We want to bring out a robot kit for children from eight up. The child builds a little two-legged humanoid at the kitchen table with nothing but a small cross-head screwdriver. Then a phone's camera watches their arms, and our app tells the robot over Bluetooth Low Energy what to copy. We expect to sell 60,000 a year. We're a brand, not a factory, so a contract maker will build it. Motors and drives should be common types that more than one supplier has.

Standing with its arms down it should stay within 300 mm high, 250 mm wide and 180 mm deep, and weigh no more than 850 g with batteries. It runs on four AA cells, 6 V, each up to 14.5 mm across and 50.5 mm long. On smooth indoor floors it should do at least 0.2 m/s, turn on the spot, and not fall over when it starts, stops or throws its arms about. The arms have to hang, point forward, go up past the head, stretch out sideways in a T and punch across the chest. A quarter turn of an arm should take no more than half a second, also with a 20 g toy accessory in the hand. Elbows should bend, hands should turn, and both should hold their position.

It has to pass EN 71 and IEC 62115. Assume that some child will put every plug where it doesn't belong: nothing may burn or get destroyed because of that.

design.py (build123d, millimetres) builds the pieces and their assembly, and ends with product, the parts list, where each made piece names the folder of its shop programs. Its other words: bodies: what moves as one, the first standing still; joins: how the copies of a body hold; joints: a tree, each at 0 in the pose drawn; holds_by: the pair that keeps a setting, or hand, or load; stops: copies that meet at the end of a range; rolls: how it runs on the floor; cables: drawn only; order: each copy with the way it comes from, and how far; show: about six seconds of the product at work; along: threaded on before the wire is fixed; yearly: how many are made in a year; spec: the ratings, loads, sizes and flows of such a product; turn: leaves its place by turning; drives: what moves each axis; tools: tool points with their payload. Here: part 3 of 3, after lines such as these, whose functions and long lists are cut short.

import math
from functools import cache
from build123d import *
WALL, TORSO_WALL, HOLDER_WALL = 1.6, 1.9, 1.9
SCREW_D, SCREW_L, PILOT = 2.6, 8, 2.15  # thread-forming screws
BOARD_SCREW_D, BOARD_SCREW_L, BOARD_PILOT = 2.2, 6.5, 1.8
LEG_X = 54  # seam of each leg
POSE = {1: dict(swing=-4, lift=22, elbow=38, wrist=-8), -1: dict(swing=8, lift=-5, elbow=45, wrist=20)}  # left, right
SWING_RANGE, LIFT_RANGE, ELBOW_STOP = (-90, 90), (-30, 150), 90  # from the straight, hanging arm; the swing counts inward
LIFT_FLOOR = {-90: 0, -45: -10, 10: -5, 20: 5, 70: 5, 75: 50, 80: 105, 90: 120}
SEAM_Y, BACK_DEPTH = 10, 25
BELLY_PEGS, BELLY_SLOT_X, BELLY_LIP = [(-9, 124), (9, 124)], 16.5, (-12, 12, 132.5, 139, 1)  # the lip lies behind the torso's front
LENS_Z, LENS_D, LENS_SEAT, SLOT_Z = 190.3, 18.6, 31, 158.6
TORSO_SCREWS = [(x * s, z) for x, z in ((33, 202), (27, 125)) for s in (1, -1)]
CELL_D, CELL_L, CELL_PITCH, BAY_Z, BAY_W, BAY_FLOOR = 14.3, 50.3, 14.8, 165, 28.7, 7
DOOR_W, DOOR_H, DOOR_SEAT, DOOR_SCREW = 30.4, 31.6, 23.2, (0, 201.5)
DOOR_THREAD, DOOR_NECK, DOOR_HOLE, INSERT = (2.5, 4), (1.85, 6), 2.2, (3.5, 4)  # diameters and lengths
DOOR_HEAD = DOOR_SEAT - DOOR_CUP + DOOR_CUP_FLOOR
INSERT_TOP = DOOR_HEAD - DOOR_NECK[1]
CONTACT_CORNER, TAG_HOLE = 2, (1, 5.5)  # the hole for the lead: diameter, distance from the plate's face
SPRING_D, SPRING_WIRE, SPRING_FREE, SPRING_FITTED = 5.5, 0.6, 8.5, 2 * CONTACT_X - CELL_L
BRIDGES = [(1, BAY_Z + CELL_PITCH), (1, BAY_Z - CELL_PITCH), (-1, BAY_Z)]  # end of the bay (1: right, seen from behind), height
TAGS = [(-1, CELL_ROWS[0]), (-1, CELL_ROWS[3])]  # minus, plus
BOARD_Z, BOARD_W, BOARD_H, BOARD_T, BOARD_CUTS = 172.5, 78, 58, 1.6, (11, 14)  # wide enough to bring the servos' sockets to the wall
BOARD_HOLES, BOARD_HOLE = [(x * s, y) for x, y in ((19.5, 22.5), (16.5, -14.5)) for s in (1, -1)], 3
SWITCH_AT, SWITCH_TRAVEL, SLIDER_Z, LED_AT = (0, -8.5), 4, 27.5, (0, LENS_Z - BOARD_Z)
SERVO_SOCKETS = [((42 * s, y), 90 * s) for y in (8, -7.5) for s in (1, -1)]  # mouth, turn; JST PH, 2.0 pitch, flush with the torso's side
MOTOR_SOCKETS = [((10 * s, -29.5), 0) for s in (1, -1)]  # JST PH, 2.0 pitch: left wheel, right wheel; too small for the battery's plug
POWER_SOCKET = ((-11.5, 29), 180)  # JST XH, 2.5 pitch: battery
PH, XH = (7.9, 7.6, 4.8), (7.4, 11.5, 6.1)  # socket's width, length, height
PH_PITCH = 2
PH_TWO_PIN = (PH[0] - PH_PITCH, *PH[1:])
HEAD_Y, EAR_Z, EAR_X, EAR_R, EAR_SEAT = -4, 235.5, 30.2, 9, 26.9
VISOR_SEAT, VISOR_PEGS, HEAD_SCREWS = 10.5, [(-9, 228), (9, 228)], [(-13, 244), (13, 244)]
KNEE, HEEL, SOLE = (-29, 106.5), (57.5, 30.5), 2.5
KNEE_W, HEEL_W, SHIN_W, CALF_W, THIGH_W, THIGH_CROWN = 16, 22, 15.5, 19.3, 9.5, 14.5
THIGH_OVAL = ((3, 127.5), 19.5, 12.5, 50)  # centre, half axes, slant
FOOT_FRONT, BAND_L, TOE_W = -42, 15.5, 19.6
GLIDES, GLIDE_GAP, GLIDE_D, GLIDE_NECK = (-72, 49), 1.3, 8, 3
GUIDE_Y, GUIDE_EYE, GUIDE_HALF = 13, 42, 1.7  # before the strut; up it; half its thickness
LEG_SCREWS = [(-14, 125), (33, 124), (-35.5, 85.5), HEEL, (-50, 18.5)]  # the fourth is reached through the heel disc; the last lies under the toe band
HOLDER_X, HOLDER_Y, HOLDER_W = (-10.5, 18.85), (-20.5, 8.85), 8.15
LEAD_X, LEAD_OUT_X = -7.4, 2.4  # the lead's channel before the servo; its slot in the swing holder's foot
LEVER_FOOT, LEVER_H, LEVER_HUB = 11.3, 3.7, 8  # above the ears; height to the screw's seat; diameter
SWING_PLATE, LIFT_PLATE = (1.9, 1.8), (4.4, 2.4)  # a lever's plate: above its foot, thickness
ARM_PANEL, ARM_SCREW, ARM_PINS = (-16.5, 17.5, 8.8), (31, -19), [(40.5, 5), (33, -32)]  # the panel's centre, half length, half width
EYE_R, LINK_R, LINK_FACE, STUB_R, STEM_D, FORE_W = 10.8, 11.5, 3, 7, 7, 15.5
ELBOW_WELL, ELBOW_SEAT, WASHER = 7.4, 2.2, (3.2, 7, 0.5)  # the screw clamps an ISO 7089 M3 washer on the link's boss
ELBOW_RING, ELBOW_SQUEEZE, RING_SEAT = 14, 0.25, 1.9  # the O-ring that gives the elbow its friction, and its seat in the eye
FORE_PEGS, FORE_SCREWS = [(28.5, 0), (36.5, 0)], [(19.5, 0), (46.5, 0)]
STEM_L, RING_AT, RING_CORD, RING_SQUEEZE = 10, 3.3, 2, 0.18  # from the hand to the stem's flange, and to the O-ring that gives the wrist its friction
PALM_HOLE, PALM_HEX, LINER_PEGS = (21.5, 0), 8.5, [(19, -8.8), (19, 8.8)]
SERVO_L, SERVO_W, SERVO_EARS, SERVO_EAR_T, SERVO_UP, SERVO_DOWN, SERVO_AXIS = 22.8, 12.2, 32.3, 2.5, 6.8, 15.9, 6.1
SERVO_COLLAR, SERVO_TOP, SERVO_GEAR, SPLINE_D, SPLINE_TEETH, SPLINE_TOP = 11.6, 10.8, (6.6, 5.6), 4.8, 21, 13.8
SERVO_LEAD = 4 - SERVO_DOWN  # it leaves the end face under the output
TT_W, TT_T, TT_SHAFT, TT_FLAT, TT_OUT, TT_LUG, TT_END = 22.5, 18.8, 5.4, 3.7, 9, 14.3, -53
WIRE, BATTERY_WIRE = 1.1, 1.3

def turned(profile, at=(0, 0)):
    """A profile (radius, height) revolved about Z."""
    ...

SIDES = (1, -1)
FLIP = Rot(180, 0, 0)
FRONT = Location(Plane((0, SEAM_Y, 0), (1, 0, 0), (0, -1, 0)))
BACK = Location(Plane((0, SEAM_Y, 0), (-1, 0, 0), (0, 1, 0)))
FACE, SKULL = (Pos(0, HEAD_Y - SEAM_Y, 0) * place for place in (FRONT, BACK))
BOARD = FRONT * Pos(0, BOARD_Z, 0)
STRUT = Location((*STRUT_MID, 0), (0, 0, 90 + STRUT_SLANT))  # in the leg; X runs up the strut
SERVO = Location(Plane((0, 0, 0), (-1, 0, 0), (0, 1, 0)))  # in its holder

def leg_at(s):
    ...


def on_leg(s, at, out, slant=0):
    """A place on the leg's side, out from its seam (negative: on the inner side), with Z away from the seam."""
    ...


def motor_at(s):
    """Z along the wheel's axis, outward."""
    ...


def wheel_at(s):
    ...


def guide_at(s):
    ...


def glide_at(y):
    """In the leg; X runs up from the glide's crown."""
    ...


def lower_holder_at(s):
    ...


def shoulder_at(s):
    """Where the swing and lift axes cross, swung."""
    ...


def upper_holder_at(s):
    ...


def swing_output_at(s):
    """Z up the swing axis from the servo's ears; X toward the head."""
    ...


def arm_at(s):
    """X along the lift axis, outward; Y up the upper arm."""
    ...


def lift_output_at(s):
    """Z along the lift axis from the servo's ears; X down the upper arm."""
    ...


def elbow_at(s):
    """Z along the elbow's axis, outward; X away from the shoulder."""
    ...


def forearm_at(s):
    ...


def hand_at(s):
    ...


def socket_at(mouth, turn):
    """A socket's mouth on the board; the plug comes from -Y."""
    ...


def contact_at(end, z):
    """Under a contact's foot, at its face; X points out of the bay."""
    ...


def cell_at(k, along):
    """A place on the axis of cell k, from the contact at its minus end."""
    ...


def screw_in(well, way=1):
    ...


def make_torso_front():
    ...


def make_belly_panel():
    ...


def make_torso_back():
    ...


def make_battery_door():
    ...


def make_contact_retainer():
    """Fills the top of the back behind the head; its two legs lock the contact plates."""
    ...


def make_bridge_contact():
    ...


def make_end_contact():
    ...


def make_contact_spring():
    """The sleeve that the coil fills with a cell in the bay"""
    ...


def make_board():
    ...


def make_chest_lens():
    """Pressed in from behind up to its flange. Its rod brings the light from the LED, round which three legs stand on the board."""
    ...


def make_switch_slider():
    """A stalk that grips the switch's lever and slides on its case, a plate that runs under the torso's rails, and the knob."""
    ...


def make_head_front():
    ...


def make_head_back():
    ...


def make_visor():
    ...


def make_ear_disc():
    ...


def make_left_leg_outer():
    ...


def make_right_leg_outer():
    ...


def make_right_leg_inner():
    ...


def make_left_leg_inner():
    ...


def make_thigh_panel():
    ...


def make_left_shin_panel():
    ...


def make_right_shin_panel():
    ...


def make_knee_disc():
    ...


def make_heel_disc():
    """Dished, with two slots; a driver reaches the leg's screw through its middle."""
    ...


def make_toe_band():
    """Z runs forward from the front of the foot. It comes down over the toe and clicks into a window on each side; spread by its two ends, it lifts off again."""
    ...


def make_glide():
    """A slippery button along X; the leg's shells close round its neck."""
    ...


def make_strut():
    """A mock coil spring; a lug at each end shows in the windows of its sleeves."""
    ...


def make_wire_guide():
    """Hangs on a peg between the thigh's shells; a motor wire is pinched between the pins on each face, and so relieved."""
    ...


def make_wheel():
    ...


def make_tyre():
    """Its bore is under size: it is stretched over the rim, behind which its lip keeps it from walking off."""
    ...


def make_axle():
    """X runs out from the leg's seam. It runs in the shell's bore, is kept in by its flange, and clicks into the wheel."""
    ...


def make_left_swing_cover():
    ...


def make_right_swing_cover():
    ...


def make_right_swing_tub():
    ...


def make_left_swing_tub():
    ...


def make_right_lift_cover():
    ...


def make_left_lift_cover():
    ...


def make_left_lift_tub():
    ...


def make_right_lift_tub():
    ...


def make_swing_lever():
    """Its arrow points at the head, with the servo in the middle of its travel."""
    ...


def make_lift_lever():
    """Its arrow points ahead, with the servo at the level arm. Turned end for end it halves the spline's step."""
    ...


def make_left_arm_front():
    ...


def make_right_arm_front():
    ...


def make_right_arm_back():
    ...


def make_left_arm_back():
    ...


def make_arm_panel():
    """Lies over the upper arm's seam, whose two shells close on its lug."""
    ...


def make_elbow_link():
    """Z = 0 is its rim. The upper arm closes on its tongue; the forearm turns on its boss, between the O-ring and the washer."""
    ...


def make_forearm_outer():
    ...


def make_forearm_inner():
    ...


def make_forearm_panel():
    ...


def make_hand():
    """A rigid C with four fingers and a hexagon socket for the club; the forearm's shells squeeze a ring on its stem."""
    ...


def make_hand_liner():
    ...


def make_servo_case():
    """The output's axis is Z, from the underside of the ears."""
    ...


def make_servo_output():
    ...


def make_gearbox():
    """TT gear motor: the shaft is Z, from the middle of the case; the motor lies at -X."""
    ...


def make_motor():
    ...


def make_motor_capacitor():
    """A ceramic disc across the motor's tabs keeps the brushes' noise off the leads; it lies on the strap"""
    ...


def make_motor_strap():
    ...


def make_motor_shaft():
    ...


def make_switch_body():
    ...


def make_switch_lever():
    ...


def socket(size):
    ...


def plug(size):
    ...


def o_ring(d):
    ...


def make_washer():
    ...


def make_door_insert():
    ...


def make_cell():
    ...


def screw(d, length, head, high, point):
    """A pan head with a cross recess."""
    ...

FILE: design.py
def make_door_screw():
    (d, thread), (neck, free) = DOOR_THREAD, DOOR_NECK
    with BuildPart() as part:
        add(screw(d, free + thread, 5, 2.1, 0.3))
        add(turned([(neck / 2, 0), (d, 0), (d, -free), (neck / 2, -free)]), mode=Mode.SUBTRACT)
    return part.part


# The robot

SWITCH_ON = BOARD * Pos(SWITCH_AT[0] + SWITCH_TRAVEL / 2, SWITCH_AT[1])

if __name__ == "__main__":
    tapping, short = screw(SCREW_D, SCREW_L, 4.9, 2.16, 2.08), screw(BOARD_SCREW_D, BOARD_SCREW_L, 4.2, 1.83, 1.76)
    washer, elbow_ring, wrist_ring = make_washer(), o_ring(ELBOW_RING), o_ring(STEM_D)
    bridge, end, spring, cell, ear = make_bridge_contact(), make_end_contact(), make_contact_spring(), make_cell(), make_ear_disc()
    knee, heel, thigh, band, strut, guide, glide = make_knee_disc(), make_heel_disc(), make_thigh_panel(), make_toe_band(), make_strut(), make_wire_guide(), make_glide()
    gearbox, motor, capacitor, strap, shaft = make_gearbox(), make_motor(), make_motor_capacitor(), make_motor_strap(), make_motor_shaft()
    axle, wheel, tyre, case, output = make_axle(), make_wheel(), make_tyre(), make_servo_case(), make_servo_output()
    swing_lever, lift_lever, arm_panel, link = make_swing_lever(), make_lift_lever(), make_arm_panel(), make_elbow_link()
    outer, inner, fore_panel, hand, liner = make_forearm_outer(), make_forearm_inner(), make_forearm_panel(), make_hand(), make_hand_liner()
    servo_socket, servo_plug, power_socket, power_plug = socket(PH), plug(PH), socket(XH), plug(XH)
    motor_socket, motor_plug = socket(PH_TWO_PIN), plug(PH_TWO_PIN)
    swing_screw, lift_screw = (screw(2, length, 4, 1.6, 0.24) for length in (6, 4))
    assembly = Compound(children=[
        BACK * make_torso_back(),  # Torso back-1
        FRONT * make_torso_front(),  # Torso front-1
        FRONT * make_belly_panel(),  # Belly panel-1
        BACK * make_contact_retainer(),  # Contact retainer-1
        BACK * Pos(0, 0, DOOR_SEAT) * make_battery_door(),  # Battery door-1
        FRONT * Pos(0, LENS_Z, LENS_SEAT) * make_chest_lens(),  # Chest lens-1
        *[BACK * screw_in(p) * tapping for p in TORSO_SCREWS],  # Torso screw
        BACK * Pos(*DOOR_SCREW, DOOR_HEAD) * make_door_screw(),  # Door screw-1
        BACK * Pos(*DOOR_SCREW, INSERT_TOP) * make_door_insert(),  # Door insert-1
        *[contact_at(*p) * bridge for p in BRIDGES],  # Bridge contact
        *[contact_at(*p) * end for p in TAGS],  # End contact
        *[cell_at(k, 0) * spring for k in range(4)],  # Contact spring
        *[cell_at(k, SPRING_FITTED) * cell for k in range(4)],  # Cell
        BOARD * make_board(),  # Board-1
        *[BOARD * Pos(*p, BOARD_T) * short for p in BOARD_HOLES],  # Board screw
        BOARD * Pos(*SWITCH_AT, BOARD_T) * make_switch_body(),  # Switch-1
        SWITCH_ON * Pos(0, 0, BOARD_T) * make_switch_lever(),  # Switch lever-1
        SWITCH_ON * Pos(0, 0, SLIDER_Z) * make_switch_slider(),  # Switch slider-1
        *[socket_at(*p) * servo_socket for p in SERVO_SOCKETS],  # Servo socket
        *[socket_at(*p) * servo_plug for p in SERVO_SOCKETS],  # Servo plug
        *[socket_at(*p) * motor_socket for p in MOTOR_SOCKETS],  # Motor socket
        *[socket_at(*p) * motor_plug for p in MOTOR_SOCKETS],  # Motor plug
        socket_at(*POWER_SOCKET) * power_socket,  # Power socket-1
        socket_at(*POWER_SOCKET) * power_plug,  # Power plug-1
        FACE * make_head_front(),  # Head front-1
        SKULL * make_head_back(),  # Head back-1
        FACE * make_visor(),  # Visor-1
        *[Pos(s * EAR_SEAT, HEAD_Y, EAR_Z) * Rot(0, 90 * s, 0) * ear for s in SIDES],  # Ear disc
        *[SKULL * screw_in(p) * tapping for p in HEAD_SCREWS],  # Head screw
        leg_at(1) * make_left_leg_outer(),  # Left leg outer-1
        leg_at(1) * make_left_leg_inner(),  # Left leg inner-1
        leg_at(-1) * make_right_leg_outer(),  # Right leg outer-1
        leg_at(-1) * make_right_leg_inner(),  # Right leg inner-1
        *[leg_at(s) * screw_in(p, -s) * tapping for s in SIDES for p in LEG_SCREWS],  # Leg screw
        leg_at(1) * Pos(0, 0, SHIN_W) * make_left_shin_panel(),  # Left shin panel-1
        leg_at(-1) * Pos(0, 0, -SHIN_W) * make_right_shin_panel(),  # Right shin panel-1
        *[on_leg(s, THIGH_OVAL[0], THIGH_CROWN, THIGH_OVAL[3]) * thigh for s in SIDES],  # Thigh panel
        *[on_leg(s, KNEE, out * KNEE_W) * knee for out in SIDES for s in SIDES],  # Knee disc
        *[on_leg(s, HEEL, out * HEEL_W) * heel for out in SIDES for s in SIDES],  # Heel disc
        *[Pos(s * LEG_X, FOOT_FRONT - 0.2) * Rot(90, 0, 0) * band for s in SIDES],  # Toe band
        *[leg_at(s) * STRUT * strut for s in SIDES],  # Strut
        *[guide_at(s) * guide for s in SIDES],  # Wire guide
        *[leg_at(s) * glide_at(y) * glide for y in GLIDES for s in SIDES],  # Glide
        *[motor_at(s) * gearbox for s in SIDES],  # Gearbox
        *[motor_at(s) * motor for s in SIDES],  # Wheel motor
        *[motor_at(s) * capacitor for s in SIDES],  # Motor capacitor
        *[motor_at(s) * strap for s in SIDES],  # Motor strap
        *[motor_at(s) * shaft for s in SIDES],  # Gearbox shaft
        *[motor_at(s) * Rot(0, -90, 0) * axle for s in SIDES],  # Axle
        *[wheel_at(s) * wheel for s in SIDES],  # Wheel
        *[wheel_at(s) * tyre for s in SIDES],  # Tyre
        lower_holder_at(1) * make_left_swing_tub(),  # Left swing tub-1
        lower_holder_at(1) * make_left_swing_cover(),  # Left swing cover-1
        lower_holder_at(-1) * make_right_swing_tub(),  # Right swing tub-1
        lower_holder_at(-1) * make_right_swing_cover(),  # Right swing cover-1
        *[lower_holder_at(s) * SERVO * case for s in SIDES],  # Swing servo
        *[swing_output_at(s) * output for s in SIDES],  # Swing output
        *[swing_output_at(s) * Pos(0, 0, LEVER_FOOT + SWING_PLATE[0]) * swing_lever for s in SIDES],  # Swing lever
        *[swing_output_at(s) * Pos(0, 0, LEVER_FOOT + LEVER_H + WALL) * swing_screw for s in SIDES],  # Swing screw
        upper_holder_at(1) * make_left_lift_tub(),  # Left lift tub-1
        upper_holder_at(1) * make_left_lift_cover(),  # Left lift cover-1
        upper_holder_at(-1) * make_right_lift_tub(),  # Right lift tub-1
        upper_holder_at(-1) * make_right_lift_cover(),  # Right lift cover-1
        *[upper_holder_at(s) * SERVO * case for s in SIDES],  # Lift servo
        *[lift_output_at(s) * output for s in SIDES],  # Lift output
        *[lift_output_at(s) * Pos(0, 0, LEVER_FOOT + LIFT_PLATE[0]) * lift_lever for s in SIDES],  # Lift lever
        *[lift_output_at(s) * Pos(0, 0, LEVER_FOOT + LEVER_H) * lift_screw for s in SIDES],  # Lift screw
        arm_at(1) * make_left_arm_front(),  # Left arm front-1
        arm_at(1) * make_left_arm_back(),  # Left arm back-1
        arm_at(-1) * make_right_arm_front(),  # Right arm front-1
        arm_at(-1) * make_right_arm_back(),  # Right arm back-1
        *[arm_at(s) * screw_in(ARM_SCREW, -s) * tapping for s in SIDES],  # Arm screw
        *[arm_at(s) * arm_panel for s in SIDES],  # Arm panel
        *[elbow_at(s) * Pos(0, 0, LINK_FACE) * link for s in SIDES],  # Elbow link
        *[elbow_at(s) * Pos(0, 0, RING_SEAT + RING_CORD * (1 - ELBOW_SQUEEZE) / 2) * elbow_ring for s in SIDES],  # Elbow ring
        *[elbow_at(s) * FLIP * Pos(0, 0, ELBOW_SEAT) * washer for s in SIDES],  # Elbow washer
        *[elbow_at(s) * FLIP * Pos(0, 0, ELBOW_SEAT + WASHER[2]) * tapping for s in SIDES],  # Elbow screw
        *[forearm_at(s) * outer for s in SIDES],  # Forearm outer
        *[forearm_at(s) * FLIP * inner for s in SIDES],  # Forearm inner
        *[forearm_at(s) * screw_in(p, -1) * tapping for p in FORE_SCREWS for s in SIDES],  # Forearm screw
        *[forearm_at(s) * Pos(0, 0, FORE_W) * fore_panel for s in SIDES],  # Forearm panel
        *[hand_at(s) * hand for s in SIDES],  # Hand
        *[hand_at(s) * liner for s in SIDES],  # Hand liner
        *[hand_at(s) * Pos(-RING_AT, 0) * Rot(0, 90, 0) * wrist_ring for s in SIDES],  # Wrist ring
    ])


def at(place, *point):
    """A point of a link's own frame, in the robot's."""
    return [round(v, 3) for v in (place * Pos(*point or (0, 0))).position]


def way(place, *direction):
    """A direction of a link's own frame, in the robot's."""
    return [round(v, 5) for v in ((place * Pos(*direction)).position - place.position).normalized()]


def copies(name, *numbers):
    return [f"{name}-{n}" for n in numbers]


def put(names, origin=None, travel=30):
    return {"put": names} | ({"from": list(origin), "travel": travel} if origin else {})


def made(finish, *names, material="ABS"):
    return {name: {"folder": name.lower().replace(" ", "_"), "material": material, "finish": finish} for name in names}


def handed(*names):
    return [f"{side} {name}" for name in names for side in ("Left", "Right")]


def bought(name, material, finish, grams, **more):
    return {"bought": name, "material": material, "finish": finish, "grams": grams, **more}


def lead(colour, *points, d=WIRE):
    """A wire through (body, frame, point, direction)."""
    return {"d": d, "finish": f"{colour} plastic", "through": [[body, at(place, *p), way(place, *heading)] for body, place, p, heading in points]}


def arms(*angles):
    """Swing and lift of the left arm, then of the right, from the hanging arm."""
    axes = [(s, side, axis) for s, side in zip(SIDES, ("left", "right")) for axis in ("swing", "lift")]
    return {f"{side} {axis}": angle - POSE[s][axis] for (s, side, axis), angle in zip(axes, angles)}


WORLD, AHEAD, BEHIND, UP = Location(), (0, -1, 0), (0, 1, 0), (0, 0, 1)
WHITE, DARK, ORANGE = "white plastic", "#3a3634 plastic", "#f5871f plastic"
SERVO_UNIT = "hobby servo micro 9 g, plastic gears, 0.15 N m"
MOTOR_UNIT = "gear motor type TT, 6 V, 1:120, 80 rpm, stall 0.17 N m at 1 A, one shaft, wired with 100 nF across its tabs"
SWITCH_UNIT = "slide switch, one pole, case 12.7 x 6.9, travel 4, three pins 1.2 x 0.4 at 4.7 pitch"
SPRUNG = ("End contact-1", "Bridge contact-1", "Bridge contact-3", "Bridge contact-2")  # the plate at each cell's minus end
DOOR_SCREW_THREAD = [{"male": True, "d": DOOR_THREAD[0], "pitch": 0.45, "from": [0, 0, -DOOR_NECK[1]], "to": [0, 0, -DOOR_NECK[1] - DOOR_THREAD[1]]}]
HORN_THREAD = [{"male": False, "d": 2, "pitch": 0.4, "from": [0, 0, SPLINE_TOP], "to": [0, 0, SPLINE_TOP - 4]}]


def servo_leads(s):
    """Three wires from each servo of a shoulder to the sockets in the torso's side; the upper servo's hang in a loop that outlasts the swing."""
    shoulder, low, high, leads = f"{'left' if s > 0 else 'right'} shoulder", lower_holder_at(s), upper_holder_at(s), []
    swing_socket, lift_socket = (socket_at(*SERVO_SOCKETS[k + (s < 0)]) for k in (0, 2))
    for k, (swing, lift) in enumerate((("red", "red"), ("black", "black"), ("green", "white"))[::s]):
        row, pin, over, foot = s * (WIRE + 0.05) * (k - 1), s * 2 * (1 - k), s * (0.7 + 1.2 * (2 - k)), HOLDER_Y[0]
        root = lambda body, holder, z: [(body, holder, (-SERVO_AXIS, SERVO_LEAD, z), (-1, -0.7, 0)), (body, holder, (LEAD_X, SERVO_LEAD - 2.6, z), (0, -1, 0))]
        plugged = lambda socket: [("torso", socket, (pin, y, PH[2] / 2), (0, 1, 0)) for y in (-4, -2)]
        leads.append(lead(swing, *root("torso", low, row), *(("torso", low, (x, foot + 3.2, row), (1, 0, 0)) for x in (-4.5, -1.4)),
                          *(("torso", low, (LEAD_OUT_X, y, row), (0, -1, 0)) for y in (foot - 0.6, foot - 6)), *plugged(swing_socket)))
        leads.append(lead(lift, *root(shoulder, high, row), (shoulder, high, (LEAD_X, foot, row - 0.8 * s), (0, -1, -0.3 * s)),
                          (shoulder, high, (-1.5, foot - 4, -over), (1, 0, 0)), (shoulder, high, (6, foot - 4, -over), (1, 0, 0)),
                          ("torso", WORLD, (s * (34 + 1.2 * k), 41 + 0.6 * k, 229), (s * 0.2, 0.35, -1)),
                          ("torso", WORLD, (s * (51 + 1.2 * k), 39, 184), (s * 0.3, -0.4, -1)),
                          ("torso", WORLD, (s * (56 + 1.2 * k), 15, 166.5 - 2 * k), (0, -1, -0.25)), *plugged(lift_socket)))
    return leads


def motor_leads(s):
    """From the motor up through the knee, down the guide, and in the open to the slot under the belly."""
    socket, leads = socket_at(*MOTOR_SOCKETS[s < 0]), []
    for t, colour in ((1, "black"), (-1, "red")):
        z = s * t * (GUIDE_HALF + WIRE / 2 + 0.05)
        leads.append(lead(colour, ("torso", motor_at(s), (TT_END + 4.8, 0, t * 7.8), (-1, 0, 0)),
                          ("torso", leg_at(s), (-21, 97, z), (0.3, 1, 0)), ("torso", leg_at(s), (-8, 106.5, z), (1, 0.1, 0)),
                          ("torso", guide_at(s), (39, 4.3, z), (-1, -0.8, 0)), ("torso", guide_at(s), (29, 0, z), (-1, 0, 0)), ("torso", guide_at(s), (7, 0, z), (-1, 0, 0)),
                          ("torso", WORLD, (s * 46, 29, 70.5 - t), (-s, -0.2, 0)),
                          *(("torso", WORLD, (s * (BELLY_SLOT_X - 0.9 * t), SEAM_Y - 1.3, height), UP) for height in (106, 124)),
                          ("torso", socket, (-s * t * PH_PITCH / 2, -2, PH[2] / 2), (0, 1, 0))))
    return leads


def battery_leads():
    """From the end contacts, under the board and over its top edge."""
    socket, leads = socket_at(*POWER_SOCKET), []
    for t, colour, tag in ((-1, "black", TAGS[0]), (1, "red", TAGS[1])):
        x, y, under = POWER_SOCKET[0][0] + 1.25 * t, SEAM_Y + 3.7 - 0.55 * t, 187.2 - t
        down = [("torso", WORLD, (23.5, SEAM_Y + 1.6, z), UP) for z in (152, 178)] if t > 0 else []
        leads.append(lead(colour, ("torso", contact_at(*tag), (TAG_HOLE[1], 0, 0), (0, 0, -1)), ("torso", contact_at(*tag), (TAG_HOLE[1] - 4.3, 0, -4.15), (-1, 0, 0)), *down,
                          *(("torso", WORLD, (p, y, under), (-1, 0, 0)) for p in (13, -2)), ("torso", WORLD, (x, y, 203.5), UP),
                          ("torso", WORLD, (x, (y + 5.4) / 2, 203.5 + (y - 5.4) / 2), AHEAD), ("torso", socket, (-1.25 * t, -2, XH[2] / 2), (0, 1, 0)), d=BATTERY_WIRE))
    return leads


bodies = {"torso": [], "switch": ["Switch lever-1", "Switch slider-1"]}
joints, stops, drives, tools, leg_groups, holder_groups, arm_steps = [], [], [], [], [], [], []
# The first four press fits are light, and serve while the robot is put together: each of these pieces is then shut in.
joins = [["Contact retainer-1", "Torso back-1", "press"], ["Belly panel-1", "Torso back-1", "press"], ["Chest lens-1", "Torso front-1", "press"],
         ["Switch slider-1", "Switch lever-1", "press"], ["Door insert-1", "Torso back-1", "press"], ["Visor-1", "Head front-1", "snap"], ["Switch-1", "Board-1", "solder"],
         *([f"Contact spring-{k + 1}", plate, "solder"] for k, plate in enumerate(SPRUNG))]
for kind, count in (("Servo", len(SERVO_SOCKETS)), ("Motor", len(MOTOR_SOCKETS)), ("Power", 1)):
    for n in range(1, count + 1):
        joins += [[f"{kind} socket-{n}", "Board-1", "solder"], [f"{kind} plug-{n}", f"{kind} socket-{n}", "press"]]  # a JST plug holds by its contacts and a friction latch

for n, s, side in ((1, 1, "left"), (2, -1, "right")):
    own, one, pose = lambda *names: [f"{side.title()} {name}-1" for name in names], lambda *names: [f"{name}-{n}" for name in names], POSE[s]
    out, back = (s, 0, 0), (-s, 0, 0)
    leg_outer, leg_inner = own("leg outer", "leg inner")
    bodies |= {f"{side} wheel": one("Gearbox shaft", "Axle", "Wheel", "Tyre"),
               f"{side} shoulder": one("Swing output", "Swing lever", "Swing screw", "Lift servo") + own("lift tub", "lift cover"),
               f"{side} upper arm": one("Lift output", "Lift lever", "Lift screw", "Arm screw", "Arm panel", "Elbow link", "Elbow washer", "Elbow screw") + own("arm front", "arm back"),
               f"{side} forearm": one("Forearm outer", "Forearm inner", "Forearm panel", "Elbow ring") + copies("Forearm screw", n, n + 2),
               f"{side} hand": one("Hand", "Hand liner", "Wrist ring")}
    joins += [*([trim, leg_outer, "snap"] for trim in one("Thigh panel", "Knee disc", "Heel disc") + own("shin panel")),
              *([f"{trim}-{n + 2}", leg_inner, "snap"] for trim in ("Knee disc", "Heel disc")), *([f"Toe band-{n}", shell, "snap"] for shell in (leg_outer, leg_inner)),
              [*one("Wheel", "Axle"), "snap"], [*one("Tyre", "Wheel"), "press"], [*own("swing cover", "swing tub"), "snap"], [*own("lift cover", "lift tub"), "snap"],
              [*one("Forearm panel", "Forearm outer"), "snap"], [*one("Hand liner", "Hand"), "press"]]
    hinge = lambda name, on, moves, place, axis, **more: {"name": f"{side} {name}", "type": "hinge", "on": on, "moves": f"{side} {moves}", "at": at(place), "axis": way(place, *axis), **more}
    bends, raised = [a - pose["elbow"] for a in (-ELBOW_STOP, ELBOW_STOP)], {f"{side} lift": 90 - pose["lift"]}  # set with the arm clear of the thigh
    joints += [hinge("wheel", "torso", "wheel", motor_at(s), (0, 0, s)),
               hinge("swing", "torso", "shoulder", shoulder_at(s), (0, 0, -s), range=[a - pose["swing"] for a in SWING_RANGE], after={f"{side} lift": max(LIFT_FLOOR.values()) - pose["lift"]}),
               hinge("lift", f"{side} shoulder", "upper arm", shoulder_at(s), (-1, 0, 0), range=[a - pose["lift"] for a in LIFT_RANGE]),
               hinge("elbow", f"{side} upper arm", "forearm", elbow_at(s), (0, 0, -s), range=bends, after=raised, holds_by=one("Elbow ring", "Elbow link")),
               hinge("wrist", f"{side} forearm", "hand", hand_at(s), (-s, 0, 0), after=raised, holds_by=one("Wrist ring", "Forearm outer"))]
    stops += [{"joint": f"{side} elbow", "at": a, "between": one("Elbow link", "Forearm outer")} for a in bends]
    # A servo is rated at a third of its stall. The level, straight arm asks 0.03 N m of it, and 0.058 with the payload: over rated.
    drives += [{"joint": f"{side} wheel", "by": one("Gearbox", "Gearbox shaft"), "rated": 0.04, "peak": 0.17, "speed": 480},
               *({"joint": f"{side} {axis.lower()}", "by": one(f"{axis} servo", f"{axis} output"), "rated": 0.05, "peak": 0.15, "speed": 500} for axis in ("Swing", "Lift"))]
    tools.append({"on": f"Hand-{n}", "at": at(hand_at(s), *PALM_HOLE, 0), "payload_kg": 0.02})
    leg_groups += [{"group": f"{side} wheel", "steps": [put(one("Wheel")), put(one("Tyre"), back)]},
                   {"group": f"{side} leg", "steps": [
                       put([leg_outer]), put(one("Axle"), back, 60), put(one("Gearbox", "Wheel motor", "Motor capacitor", "Motor strap", "Gearbox shaft"), back, 50),
                       put(one("Strut", "Wire guide") + copies("Glide", n, n + 2), back), put([leg_inner], back), put(copies("Leg screw", *range(5 * n - 4, 5 * n + 1)), back, 40),
                       put(one("Thigh panel", "Knee disc", "Heel disc") + own("shin panel"), out), put([f"Knee disc-{n + 2}", f"Heel disc-{n + 2}"], back),
                       put(one("Toe band"), (0, -0.4, 1), 45), put([f"@{side} wheel"], out, 40)]}]
    holder_groups.append({"group": f"{side} swing holder", "steps": [put(own("swing tub")), put(one("Swing servo", "Swing output"), out), put(own("swing cover"), out)]})
    along, ahead, behind = way(arm_at(s), 1, 0, 0), way(arm_at(s), 0, 0, s), way(arm_at(s), 0, 0, -s)
    inward_way = way(arm_at(s), -1, 0, 0)
    arm_steps += [{"group": f"{side} hand", "steps": [put(one("Hand")), put(one("Hand liner"), way(hand_at(s), 0, 0, -1), 40), put(one("Wrist ring"), way(hand_at(s), -1, 0, 0))]},
                  {"group": f"{side} forearm", "steps": [
                      put(one("Forearm outer")), put([f"@{side} hand"], inward_way, 40), put(one("Forearm inner"), inward_way), put(copies("Forearm screw", n, n + 2), inward_way),
                      put(one("Forearm panel", "Elbow ring"), along), put(one("Elbow link"), along), put(one("Elbow washer"), inward_way), put(one("Elbow screw"), inward_way)]},
                  # Each servo is plugged in, and set by the board, before its lever goes on
                  put(one("Servo plug"), out, 15), put(one("Swing lever"), UP), put(own("lift tub"), UP), put(one("Swing screw"), UP),
                  put(one("Lift servo", "Lift output"), UP), put(own("lift cover"), UP), put([f"Servo plug-{n + 2}"], out, 15),
                  put(one("Lift lever"), along), put(one("Lift screw"), along), put(own("arm back"), behind, 40),
                  put([f"@{side} forearm"], ahead, 40), put(one("Arm panel"), ahead, 40), put(own("arm front"), ahead), put(one("Arm screw"), behind)]

product = {
    "name": "Toy robot",
    "yearly": 60000,
    "pieces": {
        **made(WHITE, "Torso back", "Torso front", "Belly panel", "Battery door", "Head front", "Head back", "Forearm outer", "Forearm inner", *handed("leg outer", "leg inner", "arm front", "arm back")),
        **made(DARK, "Contact retainer", "Switch slider", "Ear disc", "Thigh panel", "Knee disc", "Heel disc", "Toe band", "Strut", "Wire guide", "Wheel", "Arm panel", "Elbow link", "Forearm panel", "Hand",
               *handed("shin panel", "swing tub", "swing cover", "lift tub", "lift cover")),
        **made("black plastic", "Visor"),
        **made("#7cc8ff plastic", "Chest lens", material="PC"),
        **made(ORANGE, "Tyre", "Hand liner", material="TPE"),
        **made(WHITE, "Axle", "Glide", "Lift lever", material="acetal (POM)"),
        **made("red plastic", "Swing lever", material="acetal (POM)"),
        **made("nickel", "Bridge contact", "End contact", material="steel DC01"),
        **made("nickel", "Contact spring", material="spring steel"),
        **made("green plastic", "Board", material="FR4"),
        **{f"{name} screw": {"bought": f"TAPPING {SCREW_D}x{SCREW_L}"} for name in ("Torso", "Head", "Leg", "Arm", "Elbow", "Forearm")},
        "Door screw": bought("captive pan head screw M2.5x10, cross recess, necked shank", "steel", "zinc steel", 0.5, threads=DOOR_SCREW_THREAD),
        "Door insert": {"bought": f"INSERT M{DOOR_THREAD[0]}x{INSERT[1]}"},
        "Board screw": {"bought": f"TAPPING {BOARD_SCREW_D}x{BOARD_SCREW_L}"},
        "Swing screw": {"bought": "ISO7045 M2x6"},
        "Lift screw": {"bought": "ISO7045 M2x4"},
        "Wrist ring": {"bought": f"ORING {STEM_D}x{RING_CORD}"},
        "Elbow ring": {"bought": f"ORING {ELBOW_RING}x{RING_CORD}"},
        "Elbow washer": {"bought": "ISO7089 M3"},
        "Cell": {"bought": "CELL AA", "grams": 23},
        **{f"{axis} servo": bought(SERVO_UNIT, "ABS", "blue plastic", 8.3) for axis in ("Swing", "Lift")},

        **{f"{axis} output": bought(SERVO_UNIT, "acetal (POM)", WHITE, 0.7, threads=HORN_THREAD) for axis in ("Swing", "Lift")},
        "Gearbox": bought(MOTOR_UNIT, "ABS", "yellow plastic", 11),
        "Wheel motor": bought(MOTOR_UNIT, "steel", "zinc steel", 17),
        "Motor capacitor": bought(MOTOR_UNIT, "ceramic", "brown plastic", 0.2),
        "Motor strap": bought(MOTOR_UNIT, "PVC", "clear", 0.4),
        "Gearbox shaft": bought(MOTOR_UNIT, "PA6", WHITE, 0.8),
        "Switch": bought(SWITCH_UNIT, "steel", "zinc steel", 1.5),
        "Switch lever": bought(SWITCH_UNIT, "PA6", "black plastic", 0.3),
        "Servo socket": bought("JST PH socket S3B-PH-K, 3 pins, 2 A", "PA6", WHITE, 0.25),
        "Servo plug": bought("JST PH plug PHR-3, 3 pins, 2 A", "PA6", WHITE, 0.15),
        "Motor socket": bought("JST PH socket S2B-PH-K, 2 pins, 2 A", "PA6", WHITE, 0.2),
        "Motor plug": bought("JST PH plug PHR-2, 2 pins, 2 A", "PA6", WHITE, 0.1),
        "Power socket": bought("JST XH socket S2B-XH-A, 2 pins, 3 A", "PA6", WHITE, 0.4),
        "Power plug": bought("JST XH plug XHP-2, 2 pins, 3 A", "PA6", WHITE, 0.2),
    },
    "bodies": bodies,
    "joins": joins,
    "joints": joints + [{"name": "switch", "type": "slide", "on": "torso", "moves": "switch", "at": at(SWITCH_ON), "axis": [1, 0, 0], "range": [-SWITCH_TRAVEL, 0], "holds_by": ["Switch lever-1", "Switch-1"]}],
    "stops": stops + [{"joint": "switch", "at": a, "between": ["Switch lever-1", "Switch-1"]} for a in (-SWITCH_TRAVEL, 0)],
    "drives": drives,
    "tools": tools,
    "rolls": {"along": list(AHEAD), "wheels": [["left wheel", "Tyre-1"], ["right wheel", "Tyre-2"]]},
    # Rails: VBAT, 6 V from four AA cells through J1 (22 AWG), a polarity guard and a 2.5 A resettable fuse; V6, the same behind a MOSFET that the slide switch
    # turns on and off (the only stop by hand), 1.5 A with all motors running, and under 3 A, which the cells' own resistance sets, when all start at once;
    # +3V3, 20 mA for the radio controller (1.7 V at least), from a low-dropout regulator that a diode and a store of 220 uF keep clear of the dips on V6.
    # Wheel motors (1 A at stall): one bridge each of the TB6612FNG (1.2 A, 3.2 A at peak), in standby until the controller wakes it, braked once no command has come for 0.3 s, through a 0.35 A
    # resettable fuse each and J2 and J3, red and black. Servos (0.7 A at stall, potentiometer and driver inside): V6 through a 0.3 A resettable fuse each,
    # ground and a pulse from the controller through 1 kohm each; swing through J4 and J5, red, black and green; lift through J6 and J7, red, black and white. Motor leads are 26 AWG.
    "cables": [*battery_leads(), *(wire for s in SIDES for wire in servo_leads(s) + motor_leads(s))],
    "order": [
        put(["Torso back-1"]),
        put(["Door insert-1"], AHEAD),
        *({"group": f"contact {k + 1}", "steps": [put([plate]), put([f"Contact spring-{k + 1}"], way(cell_at(k, 0), 0, 0, 1))]} for k, plate in enumerate(SPRUNG)),
        put([*(f"@contact {k + 1}" for k in range(len(SPRUNG))), "End contact-2"], AHEAD),
        put(["Contact retainer-1"], AHEAD),
        {"group": "board", "steps": [put(["Board-1"]), put(copies("Servo socket", 1, 2, 3, 4) + copies("Motor socket", 1, 2) + ["Power socket-1"], AHEAD),
                                     put(["Switch-1", "Switch lever-1"], AHEAD), put(["Switch slider-1"], AHEAD), put(["Power plug-1"], UP)]},
        put(["@board"], AHEAD),
        put(copies("Board screw", 1, 2, 3, 4), AHEAD, 40),
        *leg_groups, put(["@left leg", "@right leg"], AHEAD, 120),
        put(copies("Motor plug", 1, 2), (0, 0, -1), 12),
        *holder_groups, put(["@left swing holder", "@right swing holder"], AHEAD, 40),
        {"group": "head", "steps": [put(["Head back-1"]), put(copies("Ear disc", 1, 2), AHEAD), put(["Head front-1"], AHEAD), put(copies("Head screw", 1, 2), BEHIND), put(["Visor-1"], AHEAD)]},
        {"group": "front", "steps": [put(["Torso front-1"]), put(["Chest lens-1"], BEHIND, 50), put(["@head"], BEHIND, 50)]},
        put(["Belly panel-1"], AHEAD, 40),
        put(["@front"], AHEAD, 60),
        put(copies("Torso screw", 1, 2, 3, 4), BEHIND),
        put(copies("Cell", 1, 2, 3, 4), BEHIND),
        put(["Battery door-1"], (0, 0.7, 1)) | {"turn": {"at": at(BACK, 0, BAY_Z - DOOR_H, DOOR_SEAT), "axis": [-1, 0, 0], "angle": 25}},
        put(["Door screw-1"], BEHIND),
        *arm_steps,
    ],
    "show": [
        {"light": True, "move": {"roll": 120}, "seconds": 1},
        {"move": arms(0, 90, 0, 90), "seconds": 0.8},
        {"move": arms(-90, 90, -90, 90), "seconds": 0.9},
        {"move": arms(-90, 140, -90, 70), "seconds": 0.6},
        {"move": arms(25, 70, -25, 70), "seconds": 0.8},
        {"move": arms(-25, 25, 25, 70), "seconds": 0.8},
        {"move": {"left swing": 0, "left lift": 0, "right swing": 0, "right lift": 0, "roll": 0}, "seconds": 1.1},
    ],
    "spec": {"grams": 650, "volts": 6},  # the pieces as drawn come to about 730 g
}
